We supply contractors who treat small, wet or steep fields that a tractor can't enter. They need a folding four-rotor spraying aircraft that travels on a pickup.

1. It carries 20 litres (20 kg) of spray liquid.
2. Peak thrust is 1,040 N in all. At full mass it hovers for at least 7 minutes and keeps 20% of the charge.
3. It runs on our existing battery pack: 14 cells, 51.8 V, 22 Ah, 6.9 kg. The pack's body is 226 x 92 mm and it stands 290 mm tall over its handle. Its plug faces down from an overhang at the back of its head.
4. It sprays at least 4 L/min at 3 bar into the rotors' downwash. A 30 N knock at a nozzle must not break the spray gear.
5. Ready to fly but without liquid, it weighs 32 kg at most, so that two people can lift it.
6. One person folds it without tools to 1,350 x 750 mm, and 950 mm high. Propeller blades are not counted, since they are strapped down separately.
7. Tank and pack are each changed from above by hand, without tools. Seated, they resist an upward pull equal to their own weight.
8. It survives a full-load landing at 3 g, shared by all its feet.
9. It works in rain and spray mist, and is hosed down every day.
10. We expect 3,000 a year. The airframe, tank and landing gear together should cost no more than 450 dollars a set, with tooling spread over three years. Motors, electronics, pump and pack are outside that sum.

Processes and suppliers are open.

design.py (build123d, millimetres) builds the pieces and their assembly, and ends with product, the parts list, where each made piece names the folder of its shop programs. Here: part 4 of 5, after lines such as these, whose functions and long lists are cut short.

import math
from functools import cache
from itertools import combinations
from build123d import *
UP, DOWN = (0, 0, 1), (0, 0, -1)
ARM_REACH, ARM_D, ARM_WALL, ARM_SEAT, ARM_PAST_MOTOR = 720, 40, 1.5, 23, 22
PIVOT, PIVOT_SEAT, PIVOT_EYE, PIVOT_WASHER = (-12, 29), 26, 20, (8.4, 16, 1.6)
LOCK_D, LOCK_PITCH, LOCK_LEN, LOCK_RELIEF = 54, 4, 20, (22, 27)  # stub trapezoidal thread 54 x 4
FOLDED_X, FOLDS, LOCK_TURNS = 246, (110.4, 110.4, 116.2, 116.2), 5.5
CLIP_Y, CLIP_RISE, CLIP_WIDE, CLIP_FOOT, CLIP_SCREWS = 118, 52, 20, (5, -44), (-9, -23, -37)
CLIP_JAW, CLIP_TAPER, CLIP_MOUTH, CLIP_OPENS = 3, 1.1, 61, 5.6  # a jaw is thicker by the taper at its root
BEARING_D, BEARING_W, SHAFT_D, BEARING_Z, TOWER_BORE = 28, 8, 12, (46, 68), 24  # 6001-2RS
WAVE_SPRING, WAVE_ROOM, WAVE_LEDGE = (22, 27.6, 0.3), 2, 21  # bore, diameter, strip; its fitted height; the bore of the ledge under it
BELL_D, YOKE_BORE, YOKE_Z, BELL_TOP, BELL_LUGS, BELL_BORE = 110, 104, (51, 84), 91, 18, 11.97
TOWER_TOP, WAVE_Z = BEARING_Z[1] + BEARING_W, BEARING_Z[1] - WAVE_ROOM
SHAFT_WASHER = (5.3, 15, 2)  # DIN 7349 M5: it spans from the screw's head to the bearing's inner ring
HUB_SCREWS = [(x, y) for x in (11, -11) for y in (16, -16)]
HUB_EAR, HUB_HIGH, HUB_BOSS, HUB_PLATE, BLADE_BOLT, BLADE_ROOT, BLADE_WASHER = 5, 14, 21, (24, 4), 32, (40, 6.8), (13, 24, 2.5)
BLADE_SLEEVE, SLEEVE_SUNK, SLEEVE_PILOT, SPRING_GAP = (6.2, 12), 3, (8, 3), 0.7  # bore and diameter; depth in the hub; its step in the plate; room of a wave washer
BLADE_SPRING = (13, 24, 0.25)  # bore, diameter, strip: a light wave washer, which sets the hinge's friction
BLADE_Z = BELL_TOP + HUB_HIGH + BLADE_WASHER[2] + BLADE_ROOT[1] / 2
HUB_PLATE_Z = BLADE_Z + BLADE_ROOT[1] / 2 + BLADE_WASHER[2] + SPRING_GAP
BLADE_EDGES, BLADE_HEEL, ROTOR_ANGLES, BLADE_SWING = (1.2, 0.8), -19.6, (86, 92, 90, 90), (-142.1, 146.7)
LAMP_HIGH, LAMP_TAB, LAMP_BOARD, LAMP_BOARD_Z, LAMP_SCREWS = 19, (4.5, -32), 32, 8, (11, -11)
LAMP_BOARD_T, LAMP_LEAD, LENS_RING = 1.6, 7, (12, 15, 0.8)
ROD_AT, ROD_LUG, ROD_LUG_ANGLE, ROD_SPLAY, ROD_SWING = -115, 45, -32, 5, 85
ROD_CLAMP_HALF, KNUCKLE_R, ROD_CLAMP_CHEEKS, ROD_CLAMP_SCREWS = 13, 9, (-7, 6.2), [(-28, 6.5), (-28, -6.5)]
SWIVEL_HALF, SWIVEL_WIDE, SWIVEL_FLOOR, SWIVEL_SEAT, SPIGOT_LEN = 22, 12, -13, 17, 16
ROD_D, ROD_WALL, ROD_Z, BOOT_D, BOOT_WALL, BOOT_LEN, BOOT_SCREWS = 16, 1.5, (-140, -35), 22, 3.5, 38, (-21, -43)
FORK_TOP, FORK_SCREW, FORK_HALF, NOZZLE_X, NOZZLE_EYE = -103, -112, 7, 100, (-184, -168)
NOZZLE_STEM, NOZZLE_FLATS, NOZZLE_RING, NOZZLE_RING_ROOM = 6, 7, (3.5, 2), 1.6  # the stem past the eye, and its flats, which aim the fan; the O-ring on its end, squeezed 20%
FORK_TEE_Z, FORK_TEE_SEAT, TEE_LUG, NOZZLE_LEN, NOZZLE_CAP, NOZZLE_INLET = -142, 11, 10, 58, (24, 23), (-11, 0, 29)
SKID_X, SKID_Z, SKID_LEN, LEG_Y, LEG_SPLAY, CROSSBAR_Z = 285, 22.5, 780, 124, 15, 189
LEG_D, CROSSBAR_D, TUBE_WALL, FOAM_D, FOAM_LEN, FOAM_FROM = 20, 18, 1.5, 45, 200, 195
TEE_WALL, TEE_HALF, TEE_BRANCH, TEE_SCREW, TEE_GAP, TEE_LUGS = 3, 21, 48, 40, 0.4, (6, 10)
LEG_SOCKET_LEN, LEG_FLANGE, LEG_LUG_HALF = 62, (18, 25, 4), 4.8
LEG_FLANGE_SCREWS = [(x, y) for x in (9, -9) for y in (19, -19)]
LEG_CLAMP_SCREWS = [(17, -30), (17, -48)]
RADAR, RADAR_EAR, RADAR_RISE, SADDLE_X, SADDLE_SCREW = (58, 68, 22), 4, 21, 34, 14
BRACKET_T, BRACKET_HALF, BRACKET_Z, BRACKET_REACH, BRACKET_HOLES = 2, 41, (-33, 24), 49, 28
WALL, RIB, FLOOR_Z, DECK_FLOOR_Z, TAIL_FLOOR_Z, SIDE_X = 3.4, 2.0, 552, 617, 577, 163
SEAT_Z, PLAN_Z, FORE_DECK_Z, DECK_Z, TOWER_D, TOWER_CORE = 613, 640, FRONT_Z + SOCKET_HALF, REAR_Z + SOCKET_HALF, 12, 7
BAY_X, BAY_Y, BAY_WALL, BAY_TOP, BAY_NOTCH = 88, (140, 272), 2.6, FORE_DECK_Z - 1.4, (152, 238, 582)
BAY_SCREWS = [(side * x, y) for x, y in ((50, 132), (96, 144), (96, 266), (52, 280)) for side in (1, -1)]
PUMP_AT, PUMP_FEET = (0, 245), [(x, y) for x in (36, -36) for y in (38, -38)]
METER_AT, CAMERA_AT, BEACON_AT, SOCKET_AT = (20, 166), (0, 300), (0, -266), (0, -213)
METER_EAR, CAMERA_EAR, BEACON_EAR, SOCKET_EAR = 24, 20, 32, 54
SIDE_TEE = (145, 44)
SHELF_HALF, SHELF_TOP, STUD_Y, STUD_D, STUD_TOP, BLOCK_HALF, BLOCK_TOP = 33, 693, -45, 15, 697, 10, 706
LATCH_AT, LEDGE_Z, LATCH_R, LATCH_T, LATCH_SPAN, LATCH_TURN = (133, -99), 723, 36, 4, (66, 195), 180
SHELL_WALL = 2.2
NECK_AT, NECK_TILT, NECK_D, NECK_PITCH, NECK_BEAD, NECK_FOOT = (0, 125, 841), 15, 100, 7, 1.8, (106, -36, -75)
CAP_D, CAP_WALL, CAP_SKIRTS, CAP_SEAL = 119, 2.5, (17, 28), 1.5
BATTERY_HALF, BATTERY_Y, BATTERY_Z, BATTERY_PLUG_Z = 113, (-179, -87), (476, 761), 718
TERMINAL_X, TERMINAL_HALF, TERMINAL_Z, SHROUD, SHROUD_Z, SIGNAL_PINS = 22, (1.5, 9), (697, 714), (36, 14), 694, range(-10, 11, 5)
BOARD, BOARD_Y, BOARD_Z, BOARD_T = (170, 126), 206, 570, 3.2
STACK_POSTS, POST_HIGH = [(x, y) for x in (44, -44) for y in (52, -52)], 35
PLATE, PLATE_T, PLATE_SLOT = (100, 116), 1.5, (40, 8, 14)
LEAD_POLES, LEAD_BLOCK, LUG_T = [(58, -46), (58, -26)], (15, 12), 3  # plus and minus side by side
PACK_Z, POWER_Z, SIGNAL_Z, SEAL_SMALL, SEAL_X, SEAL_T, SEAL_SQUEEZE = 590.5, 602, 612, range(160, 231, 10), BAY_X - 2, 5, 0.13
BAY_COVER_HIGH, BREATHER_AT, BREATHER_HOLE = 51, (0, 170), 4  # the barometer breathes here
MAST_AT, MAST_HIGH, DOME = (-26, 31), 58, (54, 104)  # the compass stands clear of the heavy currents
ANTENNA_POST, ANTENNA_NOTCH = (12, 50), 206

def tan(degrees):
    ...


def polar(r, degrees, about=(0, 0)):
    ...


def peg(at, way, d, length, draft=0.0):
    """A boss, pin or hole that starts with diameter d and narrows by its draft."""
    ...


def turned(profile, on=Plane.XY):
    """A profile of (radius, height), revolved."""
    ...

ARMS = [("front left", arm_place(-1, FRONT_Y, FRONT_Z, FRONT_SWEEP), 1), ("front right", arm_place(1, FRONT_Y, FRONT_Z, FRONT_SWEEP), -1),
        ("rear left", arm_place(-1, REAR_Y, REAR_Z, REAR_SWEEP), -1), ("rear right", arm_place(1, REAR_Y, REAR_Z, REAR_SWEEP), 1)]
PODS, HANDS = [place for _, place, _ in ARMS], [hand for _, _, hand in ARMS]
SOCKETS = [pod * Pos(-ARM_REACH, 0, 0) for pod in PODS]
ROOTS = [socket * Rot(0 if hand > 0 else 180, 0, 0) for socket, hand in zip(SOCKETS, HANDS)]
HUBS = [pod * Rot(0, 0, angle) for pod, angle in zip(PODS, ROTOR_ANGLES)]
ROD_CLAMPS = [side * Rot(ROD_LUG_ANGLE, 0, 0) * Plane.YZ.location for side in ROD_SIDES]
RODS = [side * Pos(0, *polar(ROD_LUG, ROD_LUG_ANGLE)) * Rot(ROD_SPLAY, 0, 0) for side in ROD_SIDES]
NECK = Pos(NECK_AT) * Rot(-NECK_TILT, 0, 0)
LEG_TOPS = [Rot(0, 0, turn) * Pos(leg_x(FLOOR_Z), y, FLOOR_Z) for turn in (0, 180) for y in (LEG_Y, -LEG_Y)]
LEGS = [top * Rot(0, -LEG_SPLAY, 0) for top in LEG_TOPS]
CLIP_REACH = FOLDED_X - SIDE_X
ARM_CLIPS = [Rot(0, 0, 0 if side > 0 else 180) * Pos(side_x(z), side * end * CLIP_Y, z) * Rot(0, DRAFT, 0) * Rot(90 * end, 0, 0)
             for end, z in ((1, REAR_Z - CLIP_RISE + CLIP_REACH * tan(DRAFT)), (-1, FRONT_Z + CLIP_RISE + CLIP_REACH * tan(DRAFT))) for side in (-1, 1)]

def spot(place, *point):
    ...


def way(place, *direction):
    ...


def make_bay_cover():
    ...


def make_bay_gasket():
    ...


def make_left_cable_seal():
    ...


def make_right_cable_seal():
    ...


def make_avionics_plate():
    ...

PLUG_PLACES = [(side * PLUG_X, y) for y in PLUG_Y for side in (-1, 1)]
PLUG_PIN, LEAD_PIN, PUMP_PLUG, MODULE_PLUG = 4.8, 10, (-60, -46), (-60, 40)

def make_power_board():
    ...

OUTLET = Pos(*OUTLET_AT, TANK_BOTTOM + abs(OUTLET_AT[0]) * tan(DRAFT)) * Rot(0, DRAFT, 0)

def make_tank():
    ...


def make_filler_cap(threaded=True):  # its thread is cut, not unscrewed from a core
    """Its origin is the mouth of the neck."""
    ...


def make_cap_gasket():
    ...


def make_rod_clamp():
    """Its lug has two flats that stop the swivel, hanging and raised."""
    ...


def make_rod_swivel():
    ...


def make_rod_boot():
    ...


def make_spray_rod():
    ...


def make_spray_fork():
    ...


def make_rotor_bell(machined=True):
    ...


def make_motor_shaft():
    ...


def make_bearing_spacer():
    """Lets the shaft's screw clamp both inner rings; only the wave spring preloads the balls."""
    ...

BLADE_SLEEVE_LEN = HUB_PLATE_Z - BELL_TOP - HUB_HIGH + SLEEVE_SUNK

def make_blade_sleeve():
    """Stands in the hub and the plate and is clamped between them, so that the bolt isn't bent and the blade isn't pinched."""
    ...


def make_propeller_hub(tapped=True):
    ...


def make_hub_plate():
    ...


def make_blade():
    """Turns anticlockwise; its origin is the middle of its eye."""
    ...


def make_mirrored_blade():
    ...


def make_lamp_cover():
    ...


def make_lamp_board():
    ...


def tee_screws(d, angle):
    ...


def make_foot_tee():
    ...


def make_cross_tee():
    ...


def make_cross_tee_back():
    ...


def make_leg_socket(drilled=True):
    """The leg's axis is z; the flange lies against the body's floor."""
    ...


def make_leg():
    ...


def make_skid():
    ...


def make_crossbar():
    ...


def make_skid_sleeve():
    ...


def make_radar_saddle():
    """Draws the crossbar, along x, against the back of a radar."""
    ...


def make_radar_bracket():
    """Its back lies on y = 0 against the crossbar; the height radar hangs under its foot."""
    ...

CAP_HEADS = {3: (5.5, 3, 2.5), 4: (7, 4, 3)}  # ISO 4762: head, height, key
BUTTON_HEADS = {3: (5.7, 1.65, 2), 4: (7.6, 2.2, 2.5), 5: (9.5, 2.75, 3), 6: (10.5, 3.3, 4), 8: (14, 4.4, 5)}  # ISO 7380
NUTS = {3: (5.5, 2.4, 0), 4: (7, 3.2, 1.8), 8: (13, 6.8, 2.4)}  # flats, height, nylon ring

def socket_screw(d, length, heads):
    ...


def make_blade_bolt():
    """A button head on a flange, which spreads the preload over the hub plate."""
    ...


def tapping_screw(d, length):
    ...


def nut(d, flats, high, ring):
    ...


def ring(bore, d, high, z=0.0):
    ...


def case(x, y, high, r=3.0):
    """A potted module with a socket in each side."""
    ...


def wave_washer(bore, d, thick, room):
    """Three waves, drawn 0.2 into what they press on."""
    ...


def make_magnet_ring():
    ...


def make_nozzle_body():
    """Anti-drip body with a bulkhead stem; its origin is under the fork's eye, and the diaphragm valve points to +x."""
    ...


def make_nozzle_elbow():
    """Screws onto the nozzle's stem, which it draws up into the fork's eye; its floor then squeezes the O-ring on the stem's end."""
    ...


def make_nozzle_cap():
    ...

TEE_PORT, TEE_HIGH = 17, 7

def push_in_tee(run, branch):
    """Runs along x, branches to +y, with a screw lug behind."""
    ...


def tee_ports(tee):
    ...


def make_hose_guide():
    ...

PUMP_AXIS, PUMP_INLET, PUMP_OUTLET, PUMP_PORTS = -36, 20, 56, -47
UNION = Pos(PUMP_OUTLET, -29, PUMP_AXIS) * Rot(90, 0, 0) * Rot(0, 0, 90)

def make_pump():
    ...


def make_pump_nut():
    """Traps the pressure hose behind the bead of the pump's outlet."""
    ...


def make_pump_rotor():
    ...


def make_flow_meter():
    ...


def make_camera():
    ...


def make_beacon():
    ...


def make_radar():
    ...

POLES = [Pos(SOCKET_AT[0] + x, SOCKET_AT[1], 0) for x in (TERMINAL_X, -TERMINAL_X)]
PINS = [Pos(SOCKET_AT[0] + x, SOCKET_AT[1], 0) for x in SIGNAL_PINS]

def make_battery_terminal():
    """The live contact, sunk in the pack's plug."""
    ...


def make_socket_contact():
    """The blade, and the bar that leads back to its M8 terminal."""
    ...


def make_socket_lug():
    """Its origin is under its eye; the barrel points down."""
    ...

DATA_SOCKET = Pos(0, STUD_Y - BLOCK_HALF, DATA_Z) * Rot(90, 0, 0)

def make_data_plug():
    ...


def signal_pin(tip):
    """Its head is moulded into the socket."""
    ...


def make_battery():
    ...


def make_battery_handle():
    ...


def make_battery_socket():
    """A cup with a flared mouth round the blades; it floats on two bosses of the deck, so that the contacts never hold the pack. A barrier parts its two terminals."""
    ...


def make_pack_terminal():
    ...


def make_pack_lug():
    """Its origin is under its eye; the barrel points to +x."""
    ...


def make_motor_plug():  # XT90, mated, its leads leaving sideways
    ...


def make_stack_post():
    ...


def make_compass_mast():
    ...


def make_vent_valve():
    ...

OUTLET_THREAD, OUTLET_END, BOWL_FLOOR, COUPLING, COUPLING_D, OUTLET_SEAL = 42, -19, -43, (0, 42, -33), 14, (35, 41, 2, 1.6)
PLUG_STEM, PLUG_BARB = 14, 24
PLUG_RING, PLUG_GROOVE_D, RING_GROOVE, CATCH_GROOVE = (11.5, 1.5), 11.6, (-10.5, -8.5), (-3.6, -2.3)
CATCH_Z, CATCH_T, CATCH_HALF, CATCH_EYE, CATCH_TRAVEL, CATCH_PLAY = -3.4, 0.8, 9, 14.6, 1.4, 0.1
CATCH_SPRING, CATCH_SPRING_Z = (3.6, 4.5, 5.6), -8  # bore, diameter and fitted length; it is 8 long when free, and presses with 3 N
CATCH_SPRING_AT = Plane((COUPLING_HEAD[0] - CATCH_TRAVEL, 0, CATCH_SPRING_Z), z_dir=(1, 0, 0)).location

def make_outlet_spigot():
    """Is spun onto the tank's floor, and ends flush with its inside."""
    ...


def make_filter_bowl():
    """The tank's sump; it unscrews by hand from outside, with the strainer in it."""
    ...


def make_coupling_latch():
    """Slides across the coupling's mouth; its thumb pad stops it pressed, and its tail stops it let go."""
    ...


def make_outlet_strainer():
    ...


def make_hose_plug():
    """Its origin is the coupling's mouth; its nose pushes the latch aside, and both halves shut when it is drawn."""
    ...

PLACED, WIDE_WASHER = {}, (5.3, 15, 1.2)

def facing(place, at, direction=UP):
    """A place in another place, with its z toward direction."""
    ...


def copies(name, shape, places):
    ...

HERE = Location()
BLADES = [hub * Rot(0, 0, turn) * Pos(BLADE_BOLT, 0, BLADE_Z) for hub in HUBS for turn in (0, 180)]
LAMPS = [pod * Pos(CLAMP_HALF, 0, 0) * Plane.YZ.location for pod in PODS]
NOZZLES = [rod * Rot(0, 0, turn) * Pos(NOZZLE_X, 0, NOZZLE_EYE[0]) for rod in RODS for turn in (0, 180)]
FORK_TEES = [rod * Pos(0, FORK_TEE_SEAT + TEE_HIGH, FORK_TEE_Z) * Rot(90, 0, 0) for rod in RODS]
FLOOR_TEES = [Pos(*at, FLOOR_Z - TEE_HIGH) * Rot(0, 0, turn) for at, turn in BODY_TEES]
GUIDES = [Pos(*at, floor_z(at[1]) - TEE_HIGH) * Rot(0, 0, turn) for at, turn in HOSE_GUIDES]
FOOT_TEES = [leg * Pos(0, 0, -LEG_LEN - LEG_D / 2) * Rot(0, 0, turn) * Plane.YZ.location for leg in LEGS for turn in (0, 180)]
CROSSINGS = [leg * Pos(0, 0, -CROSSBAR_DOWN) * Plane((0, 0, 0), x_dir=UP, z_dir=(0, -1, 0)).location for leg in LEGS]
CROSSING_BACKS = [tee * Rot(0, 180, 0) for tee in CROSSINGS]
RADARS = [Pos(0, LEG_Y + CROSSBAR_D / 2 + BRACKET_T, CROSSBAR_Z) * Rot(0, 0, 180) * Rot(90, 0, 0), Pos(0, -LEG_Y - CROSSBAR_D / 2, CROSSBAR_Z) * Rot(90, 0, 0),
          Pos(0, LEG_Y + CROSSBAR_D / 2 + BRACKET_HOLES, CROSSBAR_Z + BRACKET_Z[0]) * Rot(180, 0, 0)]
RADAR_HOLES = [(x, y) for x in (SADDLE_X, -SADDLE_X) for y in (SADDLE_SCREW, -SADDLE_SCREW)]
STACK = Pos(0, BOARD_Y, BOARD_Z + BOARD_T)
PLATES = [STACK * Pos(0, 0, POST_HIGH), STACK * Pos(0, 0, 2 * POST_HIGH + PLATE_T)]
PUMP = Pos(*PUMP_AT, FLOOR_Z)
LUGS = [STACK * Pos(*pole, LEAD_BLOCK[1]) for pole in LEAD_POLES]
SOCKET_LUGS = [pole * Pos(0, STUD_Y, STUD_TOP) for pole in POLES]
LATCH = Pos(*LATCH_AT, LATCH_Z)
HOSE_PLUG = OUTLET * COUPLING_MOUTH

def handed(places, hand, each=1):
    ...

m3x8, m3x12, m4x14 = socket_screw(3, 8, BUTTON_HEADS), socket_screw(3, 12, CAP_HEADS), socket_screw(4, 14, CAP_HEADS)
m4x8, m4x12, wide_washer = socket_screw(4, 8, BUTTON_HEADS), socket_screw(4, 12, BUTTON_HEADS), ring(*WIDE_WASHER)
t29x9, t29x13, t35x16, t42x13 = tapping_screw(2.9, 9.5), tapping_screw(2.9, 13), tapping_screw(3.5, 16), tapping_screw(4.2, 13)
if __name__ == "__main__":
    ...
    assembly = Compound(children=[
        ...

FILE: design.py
        *copies("Bearing spring", wave_washer(*WAVE_SPRING, WAVE_ROOM), [pod * Pos(0, 0, WAVE_Z) for pod in PODS]),  # Bearing spring
        *copies("Bearing outer ring", ring(17.7, BEARING_D, BEARING_W), [pod * Pos(0, 0, z) for pod in PODS for z in BEARING_Z]),  # Bearing outer ring
        *copies("Bearing inner ring", ring(SHAFT_D, 17.1, BEARING_W), [pod * Pos(0, 0, z) for pod in PODS for z in BEARING_Z]),  # Bearing inner ring
        *copies("Bearing spacer", make_bearing_spacer(), [pod * Pos(0, 0, BEARING_Z[0] + BEARING_W) for pod in PODS]),  # Bearing spacer
        *copies("Motor shaft", make_motor_shaft(), HUBS),  # Motor shaft
        *copies("Shaft washer", ring(*SHAFT_WASHER), [facing(pod, (0, 0, BEARING_Z[0]), DOWN) for pod in PODS]),  # Shaft washer
        *copies("Shaft screw", socket_screw(5, 10, BUTTON_HEADS), [facing(pod, (0, 0, BEARING_Z[0] - SHAFT_WASHER[2]), DOWN) for pod in PODS]),  # Shaft screw
        *copies("Rotor bell", make_rotor_bell(), HUBS),  # Rotor bell
        *copies("Magnet ring", make_magnet_ring(), HUBS),  # Magnet ring
        *copies("Propeller hub", make_propeller_hub(), [hub * Pos(0, 0, BELL_TOP) for hub in HUBS]),  # Propeller hub
        *copies("Hub screw", m4x14, [hub * Pos(x, y, BELL_TOP + HUB_EAR) for hub in HUBS for x, y in HUB_SCREWS]),  # Hub screw
        *copies("Blade", make_blade(), handed(BLADES, -1, 2)),  # Blade
        *copies("Mirrored blade", make_mirrored_blade(), handed(BLADES, 1, 2)),  # Mirrored blade
        *copies("Blade sleeve", make_blade_sleeve(), [b * Pos(0, 0, HUB_PLATE_Z - BLADE_SLEEVE_LEN - BLADE_Z) for b in BLADES]),  # Blade sleeve
        *copies("Blade washer", ring(*BLADE_WASHER), [facing(b, (0, 0, side * BLADE_ROOT[1] / 2), (0, 0, side)) for b in BLADES for side in (-1, 1)]),  # Blade washer
        *copies("Blade spring", wave_washer(*BLADE_SPRING, SPRING_GAP), [b * Pos(0, 0, HUB_PLATE_Z - SPRING_GAP - BLADE_Z) for b in BLADES]),  # Blade spring
        *copies("Hub plate", make_hub_plate(), [hub * Pos(0, 0, HUB_PLATE_Z) for hub in HUBS]),  # Hub plate
        *copies("Blade bolt", make_blade_bolt(), [b * Pos(0, 0, HUB_PLATE_Z + HUB_PLATE[1] - BLADE_Z) for b in BLADES]),  # Blade bolt
        *copies("Lamp cover", make_lamp_cover(), LAMPS),  # Lamp cover
        *copies("Lamp board", make_lamp_board(), [lamp * Pos(0, 0, LAMP_BOARD_Z - LAMP_BOARD_T) for lamp in LAMPS]),  # Lamp board
        *copies("Lamp board screw", tapping_screw(2.2, 6.5), [facing(lamp, (x, 0, LAMP_BOARD_Z - LAMP_BOARD_T), DOWN) for lamp in LAMPS for x in LAMP_SCREWS]),  # Lamp board screw
        *copies("Lamp screw", t29x9, [lamp * Pos(*LAMP_TAB, 2) for lamp in LAMPS]),  # Lamp screw

        *copies("Rod clamp", make_rod_clamp(), ROD_CLAMPS),  # Rod clamp
        *copies("Rod clamp screw", t29x13, [facing(clamp, (x, ROD_CLAMP_CHEEKS[1] - 0.05, z), (0, 1, 0)) for clamp in ROD_CLAMPS for x, z in ROD_CLAMP_SCREWS]),  # Rod clamp screw
        *copies("Rod swivel", make_rod_swivel(), RODS),  # Rod swivel
        *copies("Swivel screw", socket_screw(4, 40, BUTTON_HEADS), [facing(rod, (SWIVEL_SEAT, 0, 0), (1, 0, 0)) for rod in RODS]),  # Swivel screw
        *copies("Swivel nut", nut(4, *NUTS[4]), [facing(rod, (-SWIVEL_SEAT, 0, 0), (-1, 0, 0)) for rod in RODS]),  # Swivel nut
        *copies("Rod boot", make_rod_boot(), RODS),  # Rod boot
        *copies("Boot screw", tapping_screw(2.9, 19), [facing(rod, (0, -BOOT_D / 2, z), (0, -1, 0)) for rod in RODS for z in BOOT_SCREWS]),  # Boot screw
        *copies("Spray rod", make_spray_rod(), RODS),  # Spray rod
        *copies("Spray fork", make_spray_fork(), RODS),  # Spray fork
        *copies("Fork screw", tapping_screw(2.9, 22), [facing(rod, (0, -12, FORK_SCREW), (0, -1, 0)) for rod in RODS]),  # Fork screw
        *copies("Nozzle body", make_nozzle_body(), NOZZLES),  # Nozzle body
        *copies("Nozzle seal", Torus(sum(NOZZLE_RING) / 2, NOZZLE_RING[1] / 2), [nozzle * Pos(0, 0, NOZZLE_EYE[1] - NOZZLE_EYE[0] + NOZZLE_STEM + NOZZLE_RING_ROOM / 2) for nozzle in NOZZLES]),  # Nozzle seal
        *copies("Nozzle elbow", make_nozzle_elbow(), NOZZLES),  # Nozzle elbow
        *copies("Nozzle cap", make_nozzle_cap(), [nozzle * Pos(0, 0, -NOZZLE_LEN) for nozzle in NOZZLES]),  # Nozzle cap
        *copies("Fork tee", push_in_tee(6, 8), FORK_TEES),  # Fork tee
        *copies("Floor tee", push_in_tee(8, 8), FLOOR_TEES),  # Floor tee
        *copies("Fork tee collet", ring(6, 11.4, 3), [port for tee in FORK_TEES for port in tee_ports(tee)[:2]]),  # Fork tee collet
        *copies("Fork branch collet", ring(8, 13, 3), [tee_ports(tee)[2] for tee in FORK_TEES]),  # Fork branch collet
        *copies("Floor tee collet", ring(8, 13, 3), [port for tee in FLOOR_TEES for port in tee_ports(tee)]),  # Floor tee collet
        *copies("Hose guide", make_hose_guide(), GUIDES),  # Hose guide
        *copies("Hose tee screw", t29x13, [facing(tee, (0, -TEE_LUG, 2), DOWN) for tee in FORK_TEES + FLOOR_TEES[:1]]),  # Hose tee screw
        *copies("Hose guide screw", t29x13, [facing(guide, (0, -TEE_LUG, 4), DOWN) for guide in GUIDES[2:]]),  # Hose guide screw
        *copies("Side hose screw", socket_screw(3, 12, BUTTON_HEADS), [facing(place, (0, -TEE_LUG, z), DOWN) for places, z in ((FLOOR_TEES[1:], 2), (GUIDES[:2], 4)) for place in places]),  # Side hose screw

        *copies("Leg socket", make_leg_socket(), LEGS),  # Leg socket
        *copies("Leg socket screw", m4x12, [facing(top, (x, y, -LEG_FLANGE[2]), DOWN) for top in LEG_TOPS for x, y in LEG_FLANGE_SCREWS]),  # Leg socket screw
        *copies("Leg clamp screw", m3x12, [facing(leg, (x, LEG_LUG_HALF + z * tan(0.52), z), (0, 1, 0)) for leg in LEGS for x, z in LEG_CLAMP_SCREWS]),  # Leg clamp screw
        *copies("Leg clamp nut", nut(3, *NUTS[3]), [facing(leg, (x, -LEG_LUG_HALF - z * tan(0.52), z), (0, -1, 0)) for leg in LEGS for x, z in LEG_CLAMP_SCREWS]),  # Leg clamp nut
        *copies("Leg", make_leg(), LEGS),  # Leg
        *copies("Crossbar", make_crossbar(), [facing(HERE, (0, y, CROSSBAR_Z), (1, 0, 0)) for y in (LEG_Y, -LEG_Y)]),  # Crossbar
        *copies("Cross tee", make_cross_tee(), CROSSINGS),  # Cross tee
        *copies("Cross tee back", make_cross_tee_back(), CROSSING_BACKS),  # Cross tee back
        *copies("Foot tee", make_foot_tee(), FOOT_TEES),  # Foot tee
        *copies("Tee screw", t35x16, [tee * Pos(*p, TEE_LUGS[0]) for tee in CROSSINGS for p in tee_screws(CROSSBAR_D, 90 - LEG_SPLAY)] + [tee * Pos(*tee_screws(LEG_D, 90)[0], TEE_LUGS[0]) for tee in FOOT_TEES]),  # Tee screw
        *copies("Skid", make_skid(), [Rot(0, 0, turn) * Pos(SKID_X, 0, SKID_Z) * Rot(0, -LEG_SPLAY, 0) * Rot(90, 0, 0) for turn in (0, 180)]),  # Skid
        *copies("Skid sleeve", make_skid_sleeve(), [facing(HERE, (x, end * (FOAM_FROM + FOAM_LEN / 2), SKID_Z), (0, end, 0)) for x in (SKID_X, -SKID_X) for end in (1, -1)]),  # Skid sleeve
        *copies("Radar", make_radar(), RADARS),  # Radar
        *copies("Radar bracket", make_radar_bracket(), [Pos(0, LEG_Y + CROSSBAR_D / 2, CROSSBAR_Z)]),  # Radar bracket
        *copies("Radar saddle", make_radar_saddle(), [Pos(x, end * LEG_Y, CROSSBAR_Z) * Rot(90 * end, 0, 0) for end in (1, -1) for x in (SADDLE_X, -SADDLE_X)]),  # Radar saddle
        *copies("Radar screw", t35x16, [radar * Pos(*p, RADAR_EAR) for radar in RADARS[:2] for p in RADAR_HOLES]),  # Radar screw
        *copies("Height radar screw", socket_screw(3, 10, CAP_HEADS), [RADARS[2] * Pos(*p, RADAR_EAR) for p in RADAR_HOLES]),  # Height radar screw
        *copies("Height radar nut", nut(3, *NUTS[3]), [facing(RADARS[2], (*p, -BRACKET_T), DOWN) for p in RADAR_HOLES]),  # Height radar nut

        *copies("Pump", make_pump(), [PUMP]),  # Pump
        *copies("Pump rotor", make_pump_rotor(), [PUMP * Pos(0, 0, PUMP_AXIS)]),  # Pump rotor
        *copies("Pump nut", make_pump_nut(), [PUMP * UNION]),  # Pump nut
        *copies("Pump screw", t42x13, [facing(PUMP, (*p, -3), DOWN) for p in PUMP_FEET]),  # Pump screw
        *copies("Flow meter", make_flow_meter(), [Pos(*METER_AT, FLOOR_Z)]),  # Flow meter
        *copies("Camera", make_camera(), [Pos(*CAMERA_AT, FLOOR_Z)]),  # Camera
        *copies("Beacon", make_beacon(), [Pos(*BEACON_AT, TAIL_FLOOR_Z)]),  # Beacon
        *copies("Fitting screw", t29x13, [facing(HERE, (at[0] + side * ear, at[1], z), DOWN) for at, ear, z in ((METER_AT, METER_EAR, FLOOR_Z - 3), (CAMERA_AT, CAMERA_EAR, FLOOR_Z - 3), (BEACON_AT, BEACON_EAR, TAIL_FLOOR_Z - 2)) for side in (1, -1)]),  # Fitting screw

        *copies("Power board", make_power_board(), [Pos(0, BOARD_Y, BOARD_Z)]),  # Power board
        *copies("Motor plug", make_motor_plug(), [STACK * Pos(*p) for p in PLUG_PLACES]),  # Motor plug
        *copies("Pack terminal", make_pack_terminal(), [STACK * Pos(*pole) for pole in LEAD_POLES]),  # Pack terminal
        *copies("Pack lug", make_pack_lug(), LUGS),  # Pack lug
        *copies("Lug screw", socket_screw(8, 12, BUTTON_HEADS), [lug * Pos(0, 0, LUG_T) for lug in LUGS + SOCKET_LUGS]),  # Lug screw
        *copies("Stack post", make_stack_post(), [STACK * Pos(*p, z) for z in (0, POST_HIGH + PLATE_T) for p in STACK_POSTS]),  # Stack post
        *copies("Avionics plate", make_avionics_plate(), PLATES),  # Avionics plate
        *copies("Stack screw", m3x8, [PLATES[1] * Pos(*p, PLATE_T) for p in STACK_POSTS]),  # Stack screw
        *copies("Flight controller", case(72, 56, 18), [PLATES[0] * Pos(0, -24, PLATE_T)]),  # Flight controller
        *copies("Power module", case(38, 30, 18), [PLATES[0] * Pos(0, MODULE_PLUG[1], PLATE_T)]),  # Power module
        *copies("Receiver", case(38, 30, 16), [PLATES[1] * Pos(20, 43, PLATE_T)]),  # Receiver
        *copies("Positioning module", case(64, 40, 20), [PLATES[1] * Pos(0, -30, PLATE_T)]),  # Positioning module
        *copies("Compass mast", make_compass_mast(), [PLATES[1] * Pos(*MAST_AT, PLATE_T)]),  # Compass mast

        *copies("Compass antenna", turned([(0, 0), (21, 0), (21, 12), (17, 16), (0, 16)]), [PLATES[1] * Pos(*MAST_AT, PLATE_T + MAST_HIGH)]),  # Compass antenna
        *copies("Left cable seal", make_left_cable_seal(), [Plane.YZ.offset(-SEAL_X - SEAL_T).location]),  # Left cable seal
        *copies("Right cable seal", make_right_cable_seal(), [Plane.YZ.offset(SEAL_X).location]),  # Right cable seal
        *copies("Bay gasket", make_bay_gasket(), [Pos(0, 0, BAY_TOP - 0.6)]),  # Bay gasket
        *copies("Bay cover", make_bay_cover(), [HERE]),  # Bay cover
        *copies("Breather", peg((0, 0, 0), UP, 12.7, 0.3), [Pos(*BREATHER_AT, FORE_DECK_Z + BAY_COVER_HIGH)]),  # Breather
        *copies("Bay screw", m4x12, [Pos(*p, FORE_DECK_Z + SHELL_WALL) for p in BAY_SCREWS]),  # Bay screw
        *copies("Battery socket", make_battery_socket(), [Pos(*SOCKET_AT)]),  # Battery socket
        *copies("Socket contact", make_socket_contact(), POLES),  # Socket contact
        *copies("Socket lug", make_socket_lug(), SOCKET_LUGS),  # Socket lug
        *copies("Data plug", make_data_plug(), [Pos(*SOCKET_AT) * DATA_SOCKET]),  # Data plug
        *copies("Precharge pin", signal_pin(TERMINAL_Z[1] + 2), PINS[2:3]),  # Precharge pin
        *copies("Signal pin", signal_pin(TERMINAL_Z[1] - 4), PINS[:2] + PINS[3:]),  # Signal pin
        *copies("Battery", make_battery(), [HERE]),  # Battery
        *copies("Battery terminal", make_battery_terminal(), POLES),  # Battery terminal
        *copies("Battery handle", make_battery_handle(), [Pos(0, sum(BATTERY_Y) / 2, BATTERY_Z[1])]),  # Battery handle

        *copies("Tank", make_tank(), [HERE]),  # Tank
        *copies("Outlet spigot", make_outlet_spigot(), [OUTLET]),  # Outlet spigot
        *copies("Filter bowl", make_filter_bowl(), [OUTLET]),  # Filter bowl
        *copies("Outlet seal", ring(*OUTLET_SEAL[:3], OUTLET_END - OUTLET_SEAL[3]), [OUTLET]),  # Outlet seal
        *copies("Outlet strainer", make_outlet_strainer(), [OUTLET]),  # Outlet strainer
        *copies("Coupling latch", make_coupling_latch(), [HOSE_PLUG]),  # Coupling latch
        *copies("Coupling spring", ring(*CATCH_SPRING), [HOSE_PLUG * CATCH_SPRING_AT]),  # Coupling spring
        *copies("Hose plug", make_hose_plug(), [HOSE_PLUG]),  # Hose plug
        *copies("Plug ring", Torus(sum(PLUG_RING) / 2, PLUG_RING[1] / 2), [HOSE_PLUG * Pos(0, 0, sum(RING_GROOVE) / 2)]),  # Plug ring
        *copies("Filler cap", make_filler_cap(), [NECK]),  # Filler cap
        *copies("Cap gasket", make_cap_gasket(), [NECK * Pos(0, 0, CAP_SEAL - 2)]),  # Cap gasket
        *copies("Vent valve", make_vent_valve(), [NECK * Pos(0, 0, CAP_SEAL + CAP_WALL)]),  # Vent valve
    ])

    BLACK, ORANGE, DARK, ANODISED, STEEL = "#202022 plastic", "#f58a3c plastic", "#222224 paint", "black anodised", "stainless steel"
    MADE = {"Body ring": ("PA6-GF30", BLACK), "Front shell": ("ASA", ORANGE), "Rear shell": ("ASA", ORANGE), "Front deck": ("PA6-GF30", BLACK), "Rear deck": ("PA6-GF30", BLACK),
            "Side beam": ("aluminium 6063-T6", ANODISED), "Latch": ("PA6-GF30", BLACK), "Pivot bush": ("stainless steel 303", STEEL),
            "Lock sleeve": ("aluminium 6061-T6", ANODISED), "Arm clip": ("PA6-GF30", BLACK), "Antenna post": ("aluminium 6061-T6", ANODISED),
            "Arm root": ("aluminium A380", DARK), "Lock collar": ("PA6-GF30", BLACK), "Hose clip": ("PA6", BLACK), "Tube clamp": ("aluminium 6063-T6", ANODISED),
            "Controller tray": ("aluminium A380", DARK), "Motor base": ("aluminium A380", DARK), "Motor shaft": ("stainless steel 303", STEEL), "Rotor bell": ("aluminium A380", DARK),
            "Bearing spacer": ("stainless steel 303", STEEL), "Blade sleeve": ("stainless steel 303", STEEL), "Propeller hub": ("aluminium A380", DARK), "Hub plate": ("aluminium 6061-T6", ANODISED),
            "Blade": ("PA6-GF30", "#2c2c2e plastic"), "Mirrored blade": ("PA6-GF30", "#2c2c2e plastic"),
            "Lamp cover": ("PC", "clear"), "Lamp board": ("FR4", "white plastic"), "Rod clamp": ("PA6-GF30", BLACK), "Rod swivel": ("PA6-GF30", BLACK), "Rod boot": ("silicone", "black rubber"),
            "Spray rod": ("aluminium 6061-T6", ANODISED), "Spray fork": ("PA6-GF30", BLACK), "Leg socket": ("PA6-GF30", BLACK),
            "Leg": ("aluminium 6061-T6", ANODISED), "Crossbar": ("aluminium 6061-T6", ANODISED), "Skid": ("aluminium 6061-T6", ANODISED),
            "Cross tee": ("PA6-GF30", BLACK), "Cross tee back": ("PA6-GF30", BLACK), "Foot tee": ("PA6-GF30", BLACK), "Skid sleeve": ("foam", "black rubber"),
            "Radar bracket": ("aluminium 5052-H32", ANODISED), "Radar saddle": ("PA6-GF30", BLACK), "Power board": ("FR4", "black plastic"),
            "Avionics plate": ("aluminium 5052-H32", ANODISED), "Left cable seal": ("rubber EPDM", "black rubber"), "Right cable seal": ("rubber EPDM", "black rubber"),
            "Beam grommet": ("rubber EPDM", "black rubber"), "Phase grommet": ("rubber EPDM", "black rubber"), "Pod gasket": ("foam", "black rubber"), "Clip nut plate": ("stainless steel 304", STEEL),
            "Bay gasket": ("foam", "black rubber"), "Bay cover": ("ASA", BLACK),
            "Tank": ("HDPE", "#ececec plastic"), "Filler cap": ("PP", "#303032 plastic"), "Cap gasket": ("rubber EPDM", "black rubber")}
    STANDARD = {"Body insert": "INSERT M3x6", "Shell screw": "ISO7380 M3x8", "Wing screw": "ISO7380 M4x8", "Cap insert": "INSERT M4x6", "Socket screw": "TAPPING 4.8x50",
                "Pivot bolt": "ISO7380 M8x65", "Pivot nut": "ISO7040 M8", "Arm clip screw": "ISO7380 M4x12", "Hose clip screw": "TAPPING 2.9x9.5", "Tube clamp screw": "ISO4762 M4x14",
                "Pod screw": "ISO4762 M4x30", "Tray screw": "ISO4762 M4x25", "Bearing outer ring": "BEARING 6001", "Bearing inner ring": "BEARING 6001", "Shaft screw": "ISO7380 M5x10",
                "Hub screw": "ISO4762 M4x14", "Blade washer": "NYLON M12", "Lamp board screw": "TAPPING 2.2x6.5", "Lamp screw": "TAPPING 2.9x9.5",
                "Rod clamp screw": "TAPPING 2.9x13", "Swivel screw": "ISO7380 M4x40", "Swivel nut": "ISO10511 M4", "Boot screw": "TAPPING 2.9x19", "Fork screw": "TAPPING 2.9x22",
                "Hose tee screw": "TAPPING 2.9x13", "Hose guide screw": "TAPPING 2.9x13", "Side hose screw": "ISO7380 M3x12", "Leg socket screw": "ISO7380 M4x12", "Leg clamp screw": "ISO4762 M3x12",
                "Leg clamp nut": "ISO4032 M3", "Tee screw": "TAPPING 3.5x16", "Radar screw": "TAPPING 3.5x16", "Height radar screw": "ISO4762 M3x10", "Height radar nut": "ISO4032 M3",
                "Pump screw": "TAPPING 4.2x13", "Fitting screw": "TAPPING 2.9x13", "Stack screw": "ISO7380 M3x8", "Bay screw": "ISO7380 M4x12", "Bay insert": "INSERT M4x6",
                "Front beam screw": "ISO7380 M4x14", "Rear beam screw": "ISO7380 M4x8", "Deck screw": "TAPPING 4.2x16", "Pivot washer": "ISO7089 M8", "Collar ring": "ORING 44x2",
                "Key screw": "ISO7380 M4x6", "Keeper screw": "TAPPING 4.2x13", "Lug screw": "ISO7380 M8x12", "Nozzle seal": "ORING 3.5x2", "Plug ring": "ORING 11.5x1.5"}
    STATOR, PUMP_UNIT = "frameless outrunner motor stator 96 x 24, 100 rpm/V, 52 V 6 kW, with three-pin phase plug", "diaphragm pump with brushless motor 52 V 60 W and controller, 8 L/min, 5 bar, with an outlet union"
    PACK, NOZZLE = "lithium battery pack 14S 22 Ah 51.8 V with protection, thermistors, fuse, precharge and data link", "anti-drip flat-fan nozzle 110-015"
    PACK_SOCKET = "floating blade battery socket 300 A, 400 A for 10 s, with precharge and data pins, M8 screw terminals and a data socket"
    FILTER, BLUE = "tank filter bowl M42 x 2 with seal, 50 mesh strainer and self-closing coupling with thumb latch", "#3a34c8 plastic"
    WASHER = ("ISO 7093 washer M5, 15 x 1.2", "stainless steel", STEEL, 1.5)
    # What it is sold as, material, finish, grams
    UNITS = {"Antenna": ("helical satellite antenna", "ABS", BLACK, 25), "Arm tube": ("carbon fibre tube 40 x 37 x 719", "carbon fibre", "#28282a plastic", 200),
             "Motor controller": ("potted field-oriented motor controller 14S, 150 A peak, with floating 5 mm phase sockets", "aluminium", DARK, 150), "Stator core": (STATOR, "electrical steel", "steel", 282),
             "Stator winding": (STATOR, "copper", "copper", 213), "Magnet ring": ("frameless outrunner motor rotor 110 x 33, 42 magnets", "steel", DARK, 394), "Keeper washer": WASHER,
             "Shaft washer": ("DIN 7349 thick washer M5, 15 x 2", "stainless steel", STEEL, 2.4),
             "Phase plug": (STATOR, "PBT", BLACK, 2), "Phase pin": (STATOR, "copper", "copper", 3.8), "Blade bolt": ("flanged button head screw ISO 7380-2 M6 x 30, A4-80", "stainless steel 316", "blackened steel", 8),
             "Bearing spring": ("bearing wave spring washer 22 x 27.6 x 0.3, 3.3 free, 70 N at 2", "stainless steel", STEEL, 0.5),
             "Blade spring": ("light wave spring washer 13 x 24 x 0.25, 1.3 free, 80 N at 0.7", "stainless steel", STEEL, 0.6),
             "Socket lug": ("tinned copper cable lug 25 mm2, M8, right-angled", "copper", "steel", 13), "Data plug": ("sealed five-pole data plug", "PBT", BLACK, 2),
             "Latch spring": ("light wave washer 8.4 x 16 x 0.2, 1 free, 20 N at 0.7", "stainless steel", STEEL, 0.3),
             "Root rivet": ("blind rivet 4 x 10, stainless", "stainless steel", STEEL, 1.2), "Pod plug": ("XT90 plug with two signal pins, 90 A", "PA6", "#f0c020 plastic", 9),
             "Pack terminal": ("solder-in screw terminal M8, 400 A peak", "brass", "brass", 16), "Pack lug": ("tinned copper cable lug 25 mm2, M8", "copper", "steel", 11),
             "Link antenna": ("self-adhesive dipole antenna 2.4 GHz with coaxial lead", "PET", BLACK, 2), "Compass mast": ("compass mast 58", "PA6", BLACK, 5),
             "Nozzle body": (NOZZLE, "acetal", BLACK, 22), "Nozzle cap": (NOZZLE, "acetal", "#2fd62a plastic", 6), "Nozzle elbow": ("push-in elbow 6, female M8 x 0.75", "PBT", BLACK, 4),
             "Fork tee": ("push-in tee 6-8-6", "PBT", BLACK, 8), "Fork tee collet": ("push-in tee 6-8-6", "acetal", BLUE, 0.3), "Fork branch collet": ("push-in tee 6-8-6", "acetal", BLUE, 0.4),
             "Floor tee": ("push-in tee 8-8-8", "PBT", BLACK, 10), "Floor tee collet": ("push-in tee 8-8-8", "acetal", BLUE, 0.4), "Hose guide": ("nylon P-clip 8", "PA6", BLACK, 1),
             "Radar": ("24 GHz radar module 12 V 2 W", "PC", BLACK, 95), "Pump": (PUMP_UNIT, "PA6-GF30", BLACK, 505), "Pump rotor": (PUMP_UNIT, "steel", "steel", 180),
             "Pump nut": (PUMP_UNIT, "acetal", BLACK, 2.1),
             "Flow meter": ("turbine flow meter 5 V, 0.5 to 10 L/min", "acetal", BLACK, 45), "Camera": ("pilot camera 12 V 2 W", "aluminium", DARK, 40),
             "Beacon": ("status lamp module 5 V 1 W", "PC", "#2c6e1e plastic", 15), "Motor plug": ("XT90 plug and socket, 90 A", "PA6", "#f0c020 plastic", 15),
             "Stack post": ("hexagon spacer M3 x 35, male and female", "brass", "brass", 7), "Flight controller": ("flight controller 5 V 4 W with gyroscopes and barometer", "aluminium", DARK, 87),
             "Power module": ("power module 100 V to 12 V 3 A and 5 V 3 A", "aluminium", DARK, 41), "Receiver": ("radio link receiver 12 V 3 W", "ABS", "grey plastic", 30),
             "Positioning module": ("RTK positioning module 5 V 2 W", "aluminium", DARK, 70), "Compass antenna": ("satellite antenna with compass 5 V", "ABS", BLACK, 35),
             "Battery socket": (PACK_SOCKET, "PA6-GF30", BLACK, 95), "Socket contact": (PACK_SOCKET, "copper", "copper", 42),
             "Precharge pin": (PACK_SOCKET, "brass", "brass", 0.8), "Signal pin": (PACK_SOCKET, "brass", "brass", 0.6),
             "Battery": (PACK, "PC-ABS", "#9aa3a8 plastic", 6830), "Battery handle": (PACK, "PA6", BLACK, 40), "Battery terminal": (PACK, "copper", "copper", 15),
             "Outlet spigot": ("spin-weld tank fitting M42 x 2", "HDPE", "#ececec plastic", 19), "Filter bowl": (FILTER, "PP", BLACK, 36), "Outlet seal": (FILTER, "rubber EPDM", "black rubber", 0.9),
             "Outlet strainer": (FILTER, "PP", BLACK, 3), "Hose plug": ("self-closing coupling plug for hose 12", "acetal", BLACK, 7),
             "Coupling latch": (FILTER, "stainless steel", STEEL, 3.4), "Coupling spring": (FILTER, "stainless steel", STEEL, 0.1),
             "Vent valve": ("umbrella vent valve", "silicone", "black rubber", 2), "Breather": ("self-adhesive waterproof membrane vent 12.7", "PET", "white plastic", 0.1)}

    def thread(male, d, pitch, start, end):
        return {"male": male, "d": d, "pitch": pitch, "from": start, "to": end}

    EYE = NOZZLE_EYE[1] - NOZZLE_EYE[0]
    THREADS = {"Antenna": [thread(False, 8, 1.25, (0, 0, 0), (0, 0, 10))], "Nozzle body": [thread(True, 8, 0.75, (0, 0, 2), (0, 0, EYE + NOZZLE_STEM))],
               "Nozzle elbow": [thread(False, 8, 0.75, (0, 0, EYE), (0, 0, EYE + NOZZLE_STEM + NOZZLE_RING_ROOM))], "Blade bolt": [thread(True, 6, 1, (0, 0, 0), (0, 0, -30))],
               "Outlet spigot": [thread(True, OUTLET_THREAD, 2, (0, 0, -3), (0, 0, OUTLET_END))], "Filter bowl": [thread(False, OUTLET_THREAD, 2, (0, 0, -4), (0, 0, OUTLET_END - OUTLET_SEAL[3]))],
               "Pack terminal": [thread(False, 8, 1.25, (0, 0, LEAD_BLOCK[1]), (0, 0, 1))], "Socket contact": [thread(False, 8, 1.25, (0, STUD_Y, STUD_TOP), (0, STUD_Y, DECK_Z + 2))],
               "Antenna post": [thread(True, 4, 0.7, (0, 0, -1.3), (0, 0, -6)), thread(True, 8, 1.25, (0, 0, ANTENNA_POST[1] + 2), (0, 0, ANTENNA_POST[1] + 8))],
               "Stack post": [thread(True, 3, 0.5, (0, 0, 0), (0, 0, -6)), thread(False, 3, 0.5, (0, 0, POST_HIGH), (0, 0, POST_HIGH - 8))]}
    pieces = {name: {"folder": name.lower().replace(" ", "_"), "material": material, "finish": finish} for name, (material, finish) in MADE.items()}
    # M4 screws that draw plastic against a beam or a nut plate are set to 1 N m, the shaft screws to 3 N m, the blade bolts to 7 N m and the pivots' nuts to 12 N m
    # Screws and nuts are blackened stainless; machine screws without a locknut are set with medium thread locker, which is no join here
    pieces |= {name: {"bought": size} | ({"material": "stainless steel 304", "finish": "blackened steel"} if size[:3] in ("ISO", "TAP") else {}) for name, size in STANDARD.items()}
    pieces |= {name: {"bought": sold, "material": material, "finish": finish, "grams": grams} for name, (sold, material, finish, grams) in UNITS.items()}
    for name, threads in THREADS.items():
        pieces[name]["threads"] = threads
    pieces["Root rivet"]["set"] = True
    pieces["Latch spring"]["flexible"] = pieces["Bearing spring"]["flexible"] = pieces["Blade spring"]["flexible"] = True
    pieces["Hub screw"]["finish"] = STEEL
    pieces["Nozzle seal"]["material"] = pieces["Plug ring"]["material"] = "rubber FKM"

    # ------------------------------------------------------------ bodies and joints

    def every(*names):
        return [f"{name}-{k + 1}" for name in names for k in range(len(PLACED[name]))]

    def of_arm(k, *names):
        """The copies that belong to one of the four arms or legs."""
        return [copy for name in names for each in [len(PLACED[name]) // 4] for copy in every(name)[k * each:(k + 1) * each]]

    def place_of(copy):
        name, number = copy.rsplit("-", 1)
        return PLACED[name][int(number) - 1]

    def listed(vector):
        return [round(c, 4) for c in vector]

    def joint(name, kind, on, place, axis=UP, **more):
        return {"name": name, "type": kind, "on": on, "moves": name, "at": listed(place.position), "axis": listed(way(place, *axis)), **more}

    BLADE_COPIES = [every("Mirrored blade")[:2], every("Blade")[:2], every("Blade")[2:], every("Mirrored blade")[2:]]
    DECKS = ["Front deck-1"] * 2 + ["Rear deck-1"] * 2
    SIDES = [name for name, _, _ in ARMS]
    LOCK_OPEN, CAP_OPEN = 360 * LOCK_TURNS, 1260
    bodies = {"frame": ["Body ring-1"], "pump": ["Pump rotor-1"], "battery": every("Battery", "Battery handle", "Battery terminal"), "tank": every("Tank", "Outlet spigot", "Filter bowl", "Outlet seal", "Outlet strainer", "Coupling spring"),
              "filler cap": every("Filler cap", "Cap gasket", "Vent valve"), "latch": ["Latch-1"], "hose plug": every("Hose plug", "Plug ring"), "coupling latch": ["Coupling latch-1"]}
    joints = [joint("pump", "hinge", "frame", place_of("Pump rotor-1"), (1, 0, 0)),
              joint("battery", "slide", "frame", Pos(0, sum(BATTERY_Y) / 2, DECK_Z), range=[0, 270], comes_out=True, after={"latch": LATCH_TURN}, holds_by="hand"),
              joint("tank", "slide", "frame", Pos(0, 0, SEAT_Z), range=[0, 520], comes_out=True, after={"latch": LATCH_TURN}, holds_by="hand"),
              joint("latch", "hinge", "frame", LATCH, DOWN, range=[0, LATCH_TURN], holds_by=["Latch spring-1", "Latch-1"]),
              joint("coupling latch", "slide", "tank", HOSE_PLUG, (1, 0, 0), range=[0, CATCH_TRAVEL]),
              joint("hose plug", "slide", "tank", HOSE_PLUG, range=[0, PLUG_STEM + 6], loose=True, after={"coupling latch": CATCH_TRAVEL}),
              joint("filler cap", "screw", "tank", NECK, range=[0, CAP_OPEN], pitch=NECK_PITCH, comes_out=True)]
    drives = [{"joint": "pump", "by": ["Pump-1", "Pump rotor-1"], "rated": 0.15, "peak": 0.3, "speed": 18000}]
    stops = [{"joint": "battery", "at": 0, "between": ["Battery-1", "Body ring-1"]}, {"joint": "tank", "at": 0, "between": ["Tank-1", "Body ring-1"]}]
    stops += [{"joint": "latch", "at": end, "between": ["Latch-1", "Rear deck-1"]} for end in (0, LATCH_TURN)]
    stops += [{"joint": "coupling latch", "at": end, "between": ["Coupling latch-1", "Filter bowl-1"]} for end in (0, CATCH_TRAVEL)]
    springs = [{"copy": "Coupling spring-1", "from": ["coupling latch", listed(place_of("Coupling spring-1").position)], "to": ["tank", listed(spot(place_of("Coupling spring-1"), 0, 0, CATCH_SPRING[2]))]}]
    for k, (side, pod, hand) in enumerate(ARMS):
        arm, collar, rotor, rod = (f"{side} {part}" for part in ("arm", "collar", "rotor", "rod"))
        bodies[arm] = of_arm(k, "Arm root", "Arm tube", "Root rivet", "Hose clip", "Hose clip screw", "Tube clamp", "Tube clamp screw", "Key screw", "Controller tray", "Motor controller", "Pod plug",
                             "Motor base", "Pod screw", "Tray screw", "Pod gasket", "Stator core", "Stator winding", "Phase plug", "Phase pin", "Phase grommet", "Bearing spring", "Bearing outer ring",
                             "Lamp cover", "Lamp board", "Lamp board screw", "Lamp screw", "Rod clamp", "Rod clamp screw")
        bodies[collar] = of_arm(k, "Lock collar", "Collar ring")
        bodies[rotor] = of_arm(k, "Rotor bell", "Magnet ring", "Motor shaft", "Bearing inner ring", "Bearing spacer", "Shaft washer", "Shaft screw", "Propeller hub", "Hub screw",
                               "Blade sleeve", "Blade washer", "Blade spring", "Hub plate", "Blade bolt")
        bodies[rod] = of_arm(k, "Rod swivel", "Swivel screw", "Swivel nut", "Rod boot", "Boot screw", "Spray rod", "Spray fork", "Fork screw", "Nozzle body", "Nozzle seal", "Nozzle elbow", "Nozzle cap",
                             "Fork tee", "Fork tee collet", "Fork branch collet") + [f"Hose tee screw-{k + 1}"]
        # A rear arm folds first, with its rod raised; the front arm of that side then passes under it
        rear = SIDES[k % 2 + 2]
        first = {collar: LOCK_OPEN, f"{rear} rod": ROD_SWING} | ({f"{rear} collar": LOCK_OPEN, f"{rear} arm": FOLDS[k + 2]} if k < 2 else {})
        joints += [joint(arm, "hinge", "frame", ROOTS[k] * Pos(*PIVOT), range=[0, FOLDS[k]], after=first),
                   joint(collar, "screw", arm, SOCKETS[k], (1, 0, 0), range=[0, LOCK_OPEN], pitch=LOCK_PITCH, comes_out=True, holds_by=of_arm(k, "Collar ring", "Arm root")),
                   joint(rotor, "hinge", arm, pod * Pos(0, 0, BEARING_Z[1]), (0, 0, -hand)),
                   joint(rod, "hinge", arm, RODS[k], (1, 0, 0), range=[0, ROD_SWING], holds_by=of_arm(k, "Rod swivel", "Rod clamp"))]
        drives.append({"joint": rotor, "by": of_arm(k, "Stator core", "Magnet ring"), "rated": 6, "peak": 12, "speed": 24000})
        stops += [{"joint": arm, "at": 0, "between": of_arm(k, "Arm root", "Lock sleeve")}, {"joint": arm, "at": FOLDS[k], "between": [f"Arm tube-{k + 1}", f"Arm clip-{(k + 2) % 4 + 1}"]},
                  {"joint": collar, "at": 0, "between": of_arm(k, "Lock collar", "Arm root")}]
        stops += [{"joint": rod, "at": end, "between": of_arm(k, "Rod swivel", "Rod clamp")} for end in (0, ROD_SWING)]
        for n, blade in enumerate(BLADE_COPIES[k]):
            bodies[f"{side} blade {n + 1}"] = [blade]
            joints.append(joint(f"{side} blade {n + 1}", "hinge", rotor, place_of(blade), (0, 0, -hand), range=list(BLADE_SWING), holds_by=[of_arm(k, "Blade washer")[2 * n + 1], blade]))

    # A clip's jaws spring apart as the folded arm's tube passes between them; each bends along its arc, not about one root
    limbs, followers = [], []
    for k, clip in enumerate(every("Arm clip")):
        for jaw, side in (("outer", 1), ("inner", -1)):
            name, root = f"clip {k + 1} {jaw} jaw", polar(ARM_D / 2 + CLIP_JAW / 2, side * 140, (CLIP_REACH, CLIP_RISE))
            limbs.append({"name": name, "of": clip, "box": [[CLIP_REACH - 22, min(root[1], root[1] + side * 15), -CLIP_WIDE], [CLIP_REACH + 22, max(root[1], root[1] + side * 15), CLIP_WIDE]],
                          "at": listed(spot(ARM_CLIPS[k], *root, 0)), "axis": listed(way(ARM_CLIPS[k], 0, 0, side)), "range": [0, CLIP_OPENS]})
            followers.append({"joint": name, "between": [clip, f"Arm tube-{(k + 2) % 4 + 1}"], "toward": -1})

    def pairs(kind, first, second):
        """Joins each copy of the longer list to its share of the shorter."""
        count = max(len(first), len(second))
        return [[first[k * len(first) // count], second[k * len(second) // count], kind] for k in range(count)]

    # The knurled inserts are melted in, the modules sit on adhesive pads, and the foam sleeves are stretched on
    joins = [*pairs("press", every("Body insert")[4:] + every("Bay insert"), ["Body ring-1"]), *pairs("press", every("Body insert")[:4] + ["Cap insert-1"], DECKS[:1]), *pairs("press", every("Cap insert")[1:], DECKS[3:]),
             *pairs("glue", every("Left cable seal", "Right cable seal", "Link antenna", "Clip nut plate"), ["Body ring-1"]), *pairs("glue", every("Bay gasket", "Breather"), ["Bay cover-1"]), ["Cap gasket-1", "Filler cap-1", "snap"],
             *pairs("glue", every("Flight controller", "Power module"), ["Avionics plate-1"]), *pairs("glue", every("Positioning module", "Receiver", "Compass mast"), ["Avionics plate-2"]),
             ["Compass antenna-1", "Compass mast-1", "glue"], ["Outlet spigot-1", "Tank-1", "weld"], *pairs("solder", every("Motor plug", "Pack terminal"), ["Power board-1"]),
             ["Vent valve-1", "Filler cap-1", "snap"], ["Data plug-1", "Battery socket-1", "press"], *pairs("press", every("Bearing outer ring")[::2], every("Motor base")),
             *pairs("clamp", ["Skid-1", "Skid-2"], every("Foot tee")), *pairs("clamp", every("Radar saddle"), every("Crossbar")),
             *[pair for tee in ("Cross tee", "Cross tee back") for pair in pairs("clamp", every(tee), ["Crossbar-1", "Crossbar-2", "Crossbar-2", "Crossbar-1"])]]
    for kind, first, second in (("glue", "Arm tube", "Arm root"), ("stake", "Root rivet", "Arm root"), ("stake", "Root rivet", "Arm tube"), ("press", "Pod plug", "Motor controller"),
                                ("clamp", "Tube clamp", "Arm tube"), ("clamp", "Hose clip", "Arm tube"), ("clamp", "Rod clamp", "Arm tube"),
                                ("glue", "Motor controller", "Controller tray"), ("glue", "Stator core", "Motor base"), ("glue", "Magnet ring", "Rotor bell"), ("press", "Motor shaft", "Rotor bell"),
                                ("glue", "Pod gasket", "Controller tray"), ("clamp", "Leg socket", "Leg"), ("clamp", "Cross tee", "Leg"),
                                ("clamp", "Cross tee back", "Leg"), ("clamp", "Foot tee", "Leg"), ("press", "Skid sleeve", "Skid")):
        joins += pairs(kind, every(first), every(second))

    # ------------------------------------------------------------ order of assembly

    def put(copies, travel, side=UP, label=None):
        """Steps for copies that each come from the same side of their own place; those that come the same way share a step."""
        steps = {}
        for copy in copies:
            steps.setdefault(tuple(listed(way(place_of(copy), *side))), []).append(label or copy)
        return [{"put": together, "from": list(direction), "travel": travel} for direction, together in steps.items()]

    def group(name, steps, travel, side=UP):
        """Built aside on its first copy, then put in."""
        return [{"group": name, "steps": steps}, *put(steps[0]["put"][:1], travel, side, "@" + name)]

    def start(*copies):
        return [{"put": list(copies)}]

    def with_parts(copy, parts, travel, side=UP):
        """A bought unit that comes in one piece."""
        return [step | {"put": [copy, *parts]} for step in put([copy], travel, side)]

    OUTWARD = (1, 0, 0)
    # The leads are drawn through each beam and laid into its grommets before the beam goes in; the pack's are bolted to the socket last, behind the deck
    order = [*start("Body ring-1"), *put(every("Body insert")[4:] + every("Bay insert"), 160)]
    for k, side in enumerate(("right", "left")):
        order += group(f"{side} beam", start(f"Side beam-{k + 1}") + put(every("Beam grommet")[2 * k:2 * k + 2], 25), 160)
    order += [{"put": every("Link antenna"), "from": UP, "travel": 100}, {"put": every("Clip nut plate"), "from": UP, "travel": 60}, *put(every("Arm clip"), 30, OUTWARD), *put(every("Arm clip screw"), 25)]
    order += [*group("power board", start("Power board-1") + put(every("Motor plug", "Pack terminal"), 10), 160), *put(every("Pack lug"), 140), *put(every("Lug screw")[:2], 140)]
    for level_, modules in enumerate((("Flight controller", "Power module"), ("Positioning module", "Receiver", "Compass mast"))):
        order += put(every("Stack post")[4 * level_:4 * level_ + 4], 150) + put([f"Avionics plate-{level_ + 1}"], 130) + put(every(*modules), 130)
    order += [*put(every("Stack screw"), 100), *put(["Compass antenna-1"], 20), *put(every("Left cable seal", "Right cable seal"), 150, (0, 1, 0)),
              *[{"put": [sleeve], "from": UP, "travel": 140} for sleeve in every("Lock sleeve")], *put(DECKS[1:3], 160), *put(every("Body insert")[:4] + every("Cap insert"), 20),
              *put(every("Socket screw"), 55), *put(every("Front beam screw", "Rear beam screw", "Deck screw"), 110),
              *group("bay cover", start("Bay cover-1") + put(["Bay gasket-1"], 10, DOWN) + put(["Breather-1"], 10), 120), *put(every("Bay screw"), 110),
              *with_parts("Battery socket-1", every("Socket contact", "Precharge pin", "Signal pin"), 50), *put(every("Keeper washer")[1:], 40), *put(every("Keeper screw")[1:], 40),
              *put(every("Socket lug"), 40), *put(every("Lug screw")[2:], 30), *put(["Data plug-1"], 12),
              *with_parts("Pump-1", every("Pump rotor", "Pump nut"), 20, DOWN), *put(every("Flow meter", "Camera", "Beacon", "Hose guide"), 90, DOWN)]
    for k, tee in enumerate(every("Floor tee")):
        order += with_parts(tee, every("Floor tee collet")[3 * k:3 * k + 3], 90, DOWN)
    order += [*put(every("Pump screw", "Fitting screw", "Hose guide screw", "Side hose screw") + every("Hose tee screw")[4:], 100),
              *put(every("Leg socket"), 80, DOWN), *put(every("Leg socket screw"), 90), *put(every("Leg"), 90, DOWN), *put(every("Leg clamp screw"), 20), *put(every("Leg clamp nut"), 10),
              *put(every("Crossbar"), 40, (0, 1, 0)), *put(every("Cross tee back"), 30), *put(every("Cross tee"), 30), *put(every("Tee screw")[:8], 30),
              {"put": every("Skid"), "from": DOWN, "travel": 30}, *put(every("Foot tee")[::2], 30), *put(every("Foot tee")[1::2], 30), *put(every("Tee screw")[8:], 30), *put(every("Skid sleeve"), 210),
              *put(every("Radar saddle"), 30), *put(["Radar bracket-1"], 30, (0, 1, 0)), *put(["Radar-3"], 30), *put(every("Height radar screw"), 30), *put(every("Height radar nut"), 8),
              *put(every("Radar")[:2], 60), *put(every("Radar screw"), 30)]
    for k, side in enumerate(SIDES):
        own = lambda *names: of_arm(k, *names)
        outer, inner = own("Bearing outer ring"), own("Bearing inner ring")
        bell = start(*own("Rotor bell")) + put(own("Motor shaft"), 50) + put(own("Magnet ring"), 20, DOWN)
        motor = [*start(*own("Motor base")), *with_parts(outer[0], inner[:1], 20, DOWN), *put(own("Bearing spacer"), 30), *put(own("Bearing spring"), 20), *with_parts(outer[1], inner[1:], 20),
                 *put(own("Phase grommet"), 40), *with_parts(*own("Stator core"), own("Stator winding", "Phase plug", "Phase pin"), 50), *group(f"{side} bell", bell, 40), *put(own("Shaft washer"), 10), *put(own("Shaft screw"), 15)]
        lamp = start(*own("Lamp cover")) + put(own("Lamp board"), 20, DOWN) + put(own("Lamp board screw"), 20)
        pod = [*start(*own("Controller tray")), *put(own("Motor controller"), 25), *put(own("Pod gasket"), 20), *group(f"{side} motor", motor, 25), *put(own("Tray screw"), 30), *put(own("Tube clamp"), 10, DOWN),
               *put(own("Pod screw"), 60)]
        collar = group(f"{side} collar", start(*own("Lock collar")) + put(own("Collar ring"), 20), 0)
        collar[1] = {"put": collar[1]["put"], "path": [listed(way(PODS[k], length, 0, 0)) for length in (LOCK_TURNS * LOCK_PITCH, 725)], "lead": LOCK_PITCH, "at": listed(SOCKETS[k].position)}
        rod = [*start(*own("Rod swivel")), *put(own("Rod boot"), 25, DOWN), *put(own("Spray rod"), 25, DOWN), *put(own("Boot screw"), 25), *put(own("Spray fork"), 45, DOWN), *put(own("Fork screw"), 30),
               *with_parts(*own("Fork tee"), own("Fork tee collet", "Fork branch collet"), 20, DOWN), *put([f"Hose tee screw-{k + 1}"], 20)]
        for nozzle, cap in zip(own("Nozzle body"), own("Nozzle cap")):
            rod += with_parts(nozzle, [cap], 45, DOWN)
        rod += put(own("Nozzle seal"), 15) + put(own("Nozzle elbow"), 25)
        order += [*group(f"{side} tube", start(*own("Arm root")) + put(own("Arm tube"), 50, OUTWARD) + put(own("Root rivet"), 15), 50, OUTWARD),
                  *put(own("Pivot bush"), 70), *put(own("Pivot washer"), 15), *put(own("Pivot bolt"), 70), *put(own("Pivot nut"), 15), *collar,
                  *put(own("Hose clip"), 470), *put(own("Hose clip screw"), 15), *put(own("Rod clamp"), 155, (0, 0, -HANDS[k])), *put(own("Rod clamp screw"), 30),
                  *group(f"{side} pod", pod, 125, OUTWARD), *put(own("Key screw"), 15), *put(own("Tube clamp screw"), 25),
                  {"put": own("Pod plug"), "path": [[0, 0, -21], listed(way(PODS[k], 30, 0, 0))]}, *group(f"{side} lamp", lamp, 15), *put(own("Lamp screw"), 25), *group(f"{side} rod", rod, 40, DOWN), *put(own("Swivel screw"), 45), *put(own("Swivel nut"), 12),
                  *put(own("Propeller hub"), 10), *put(own("Hub screw"), 20), *put(own("Blade sleeve"), 10), *put(own("Blade washer")[::2], 20, DOWN), *put(BLADE_COPIES[k], 30),
                  *put(own("Blade washer")[1::2], 10), *put(own("Blade spring"), 10), *put(own("Hub plate"), 10), *put(own("Blade bolt"), 35)]
    tank = start("Tank-1") + put(["Outlet spigot-1"], 10, DOWN) + with_parts("Filter bowl-1", every("Outlet seal", "Outlet strainer", "Coupling latch", "Coupling spring"), 20, DOWN)
    plug = group("hose plug", start("Hose plug-1") + put(["Plug ring-1"], 10, DOWN), 20)
    plug[1]["aside"] = {"Coupling latch-1": listed(way(HOSE_PLUG, CATCH_TRAVEL, 0, 0))}
    cap = start("Filler cap-1") + put(["Cap gasket-1"], 35, DOWN) + put(["Vent valve-1"], 10)
    order += [*put(every("Front shell", "Rear shell"), 130), *put(every("Shell screw", "Wing screw"), 130),
              *put(["Antenna post-1"], 10), *put(["Antenna-1"], 15), *with_parts("Battery-1", every("Battery handle", "Battery terminal"), 270), *group("tank", tank, 520), *plug,
              {"put": ["Latch-1"], "turn": {"at": listed(LATCH.position), "axis": DOWN, "angle": LATCH_TURN}, "from": UP, "travel": 20},
              *put(["Latch spring-1"], 20), *put(["Keeper washer-1"], 20), *put(["Keeper screw-1"], 20), *group("filler cap", cap, 35)]
    order[-1] |= {"lead": NECK_PITCH, "at": NECK_AT}

    # ------------------------------------------------------------ leads and hoses

    def run(body, place, *points):
        return [(body, spot(place, *point)) for point in points]

    def fixed(side, *points):
        return run("frame", HERE, *[(side * x, y, z) for x, y, z in points])

    def cable(d, finish, corners, bend=3.3):
        """Runs straight from corner to corner, and rounds each corner with a radius of so many diameters."""
        through = []
        for k, (body, at) in enumerate(corners):
            before, after = (at - corners[k - 1][1] if k else corners[1][1] - at), (corners[k + 1][1] - at if k + 1 < len(corners) else at - corners[k - 1][1])
            back = bend * d * tan(before.get_angle(after) / 2)
            ends = [(at - before.normalized() * back, before), (at + after.normalized() * back, after)] if back > 1 else [(at, before + after)]
            through += [[body, listed(point), listed(heading.normalized())] for point, heading in ends]
        return {"d": d, "finish": finish, "through": through}

    RED, LEAD, HOSE = "#b02020 plastic", "black rubber", "clear"
    BOARD_TOP, HOSE_Z, TAIL_HOSE_Z, BEAM_X = BOARD_Z + BOARD_T, FLOOR_Z - TEE_HIGH, DECK_FLOOR_Z - TEE_HIGH, SIDE_TEE[0]
    LOWER_Z, RECEIVER_Z, UPPER_Z = (plate.position.Z + PLATE_T + half for plate, half in zip(PLATES + PLATES[1:], (9, 8, 10)))  # the modules' sockets

    def from_controller(side, hole):
        y, start = SEAL_SMALL[hole], 157 + 7 * hole
        return fixed(side, (34, start, LOWER_Z), (48 - hole, start, LOWER_Z), (64 - hole, y, LOWER_Z), (77, y, SIGNAL_Z))
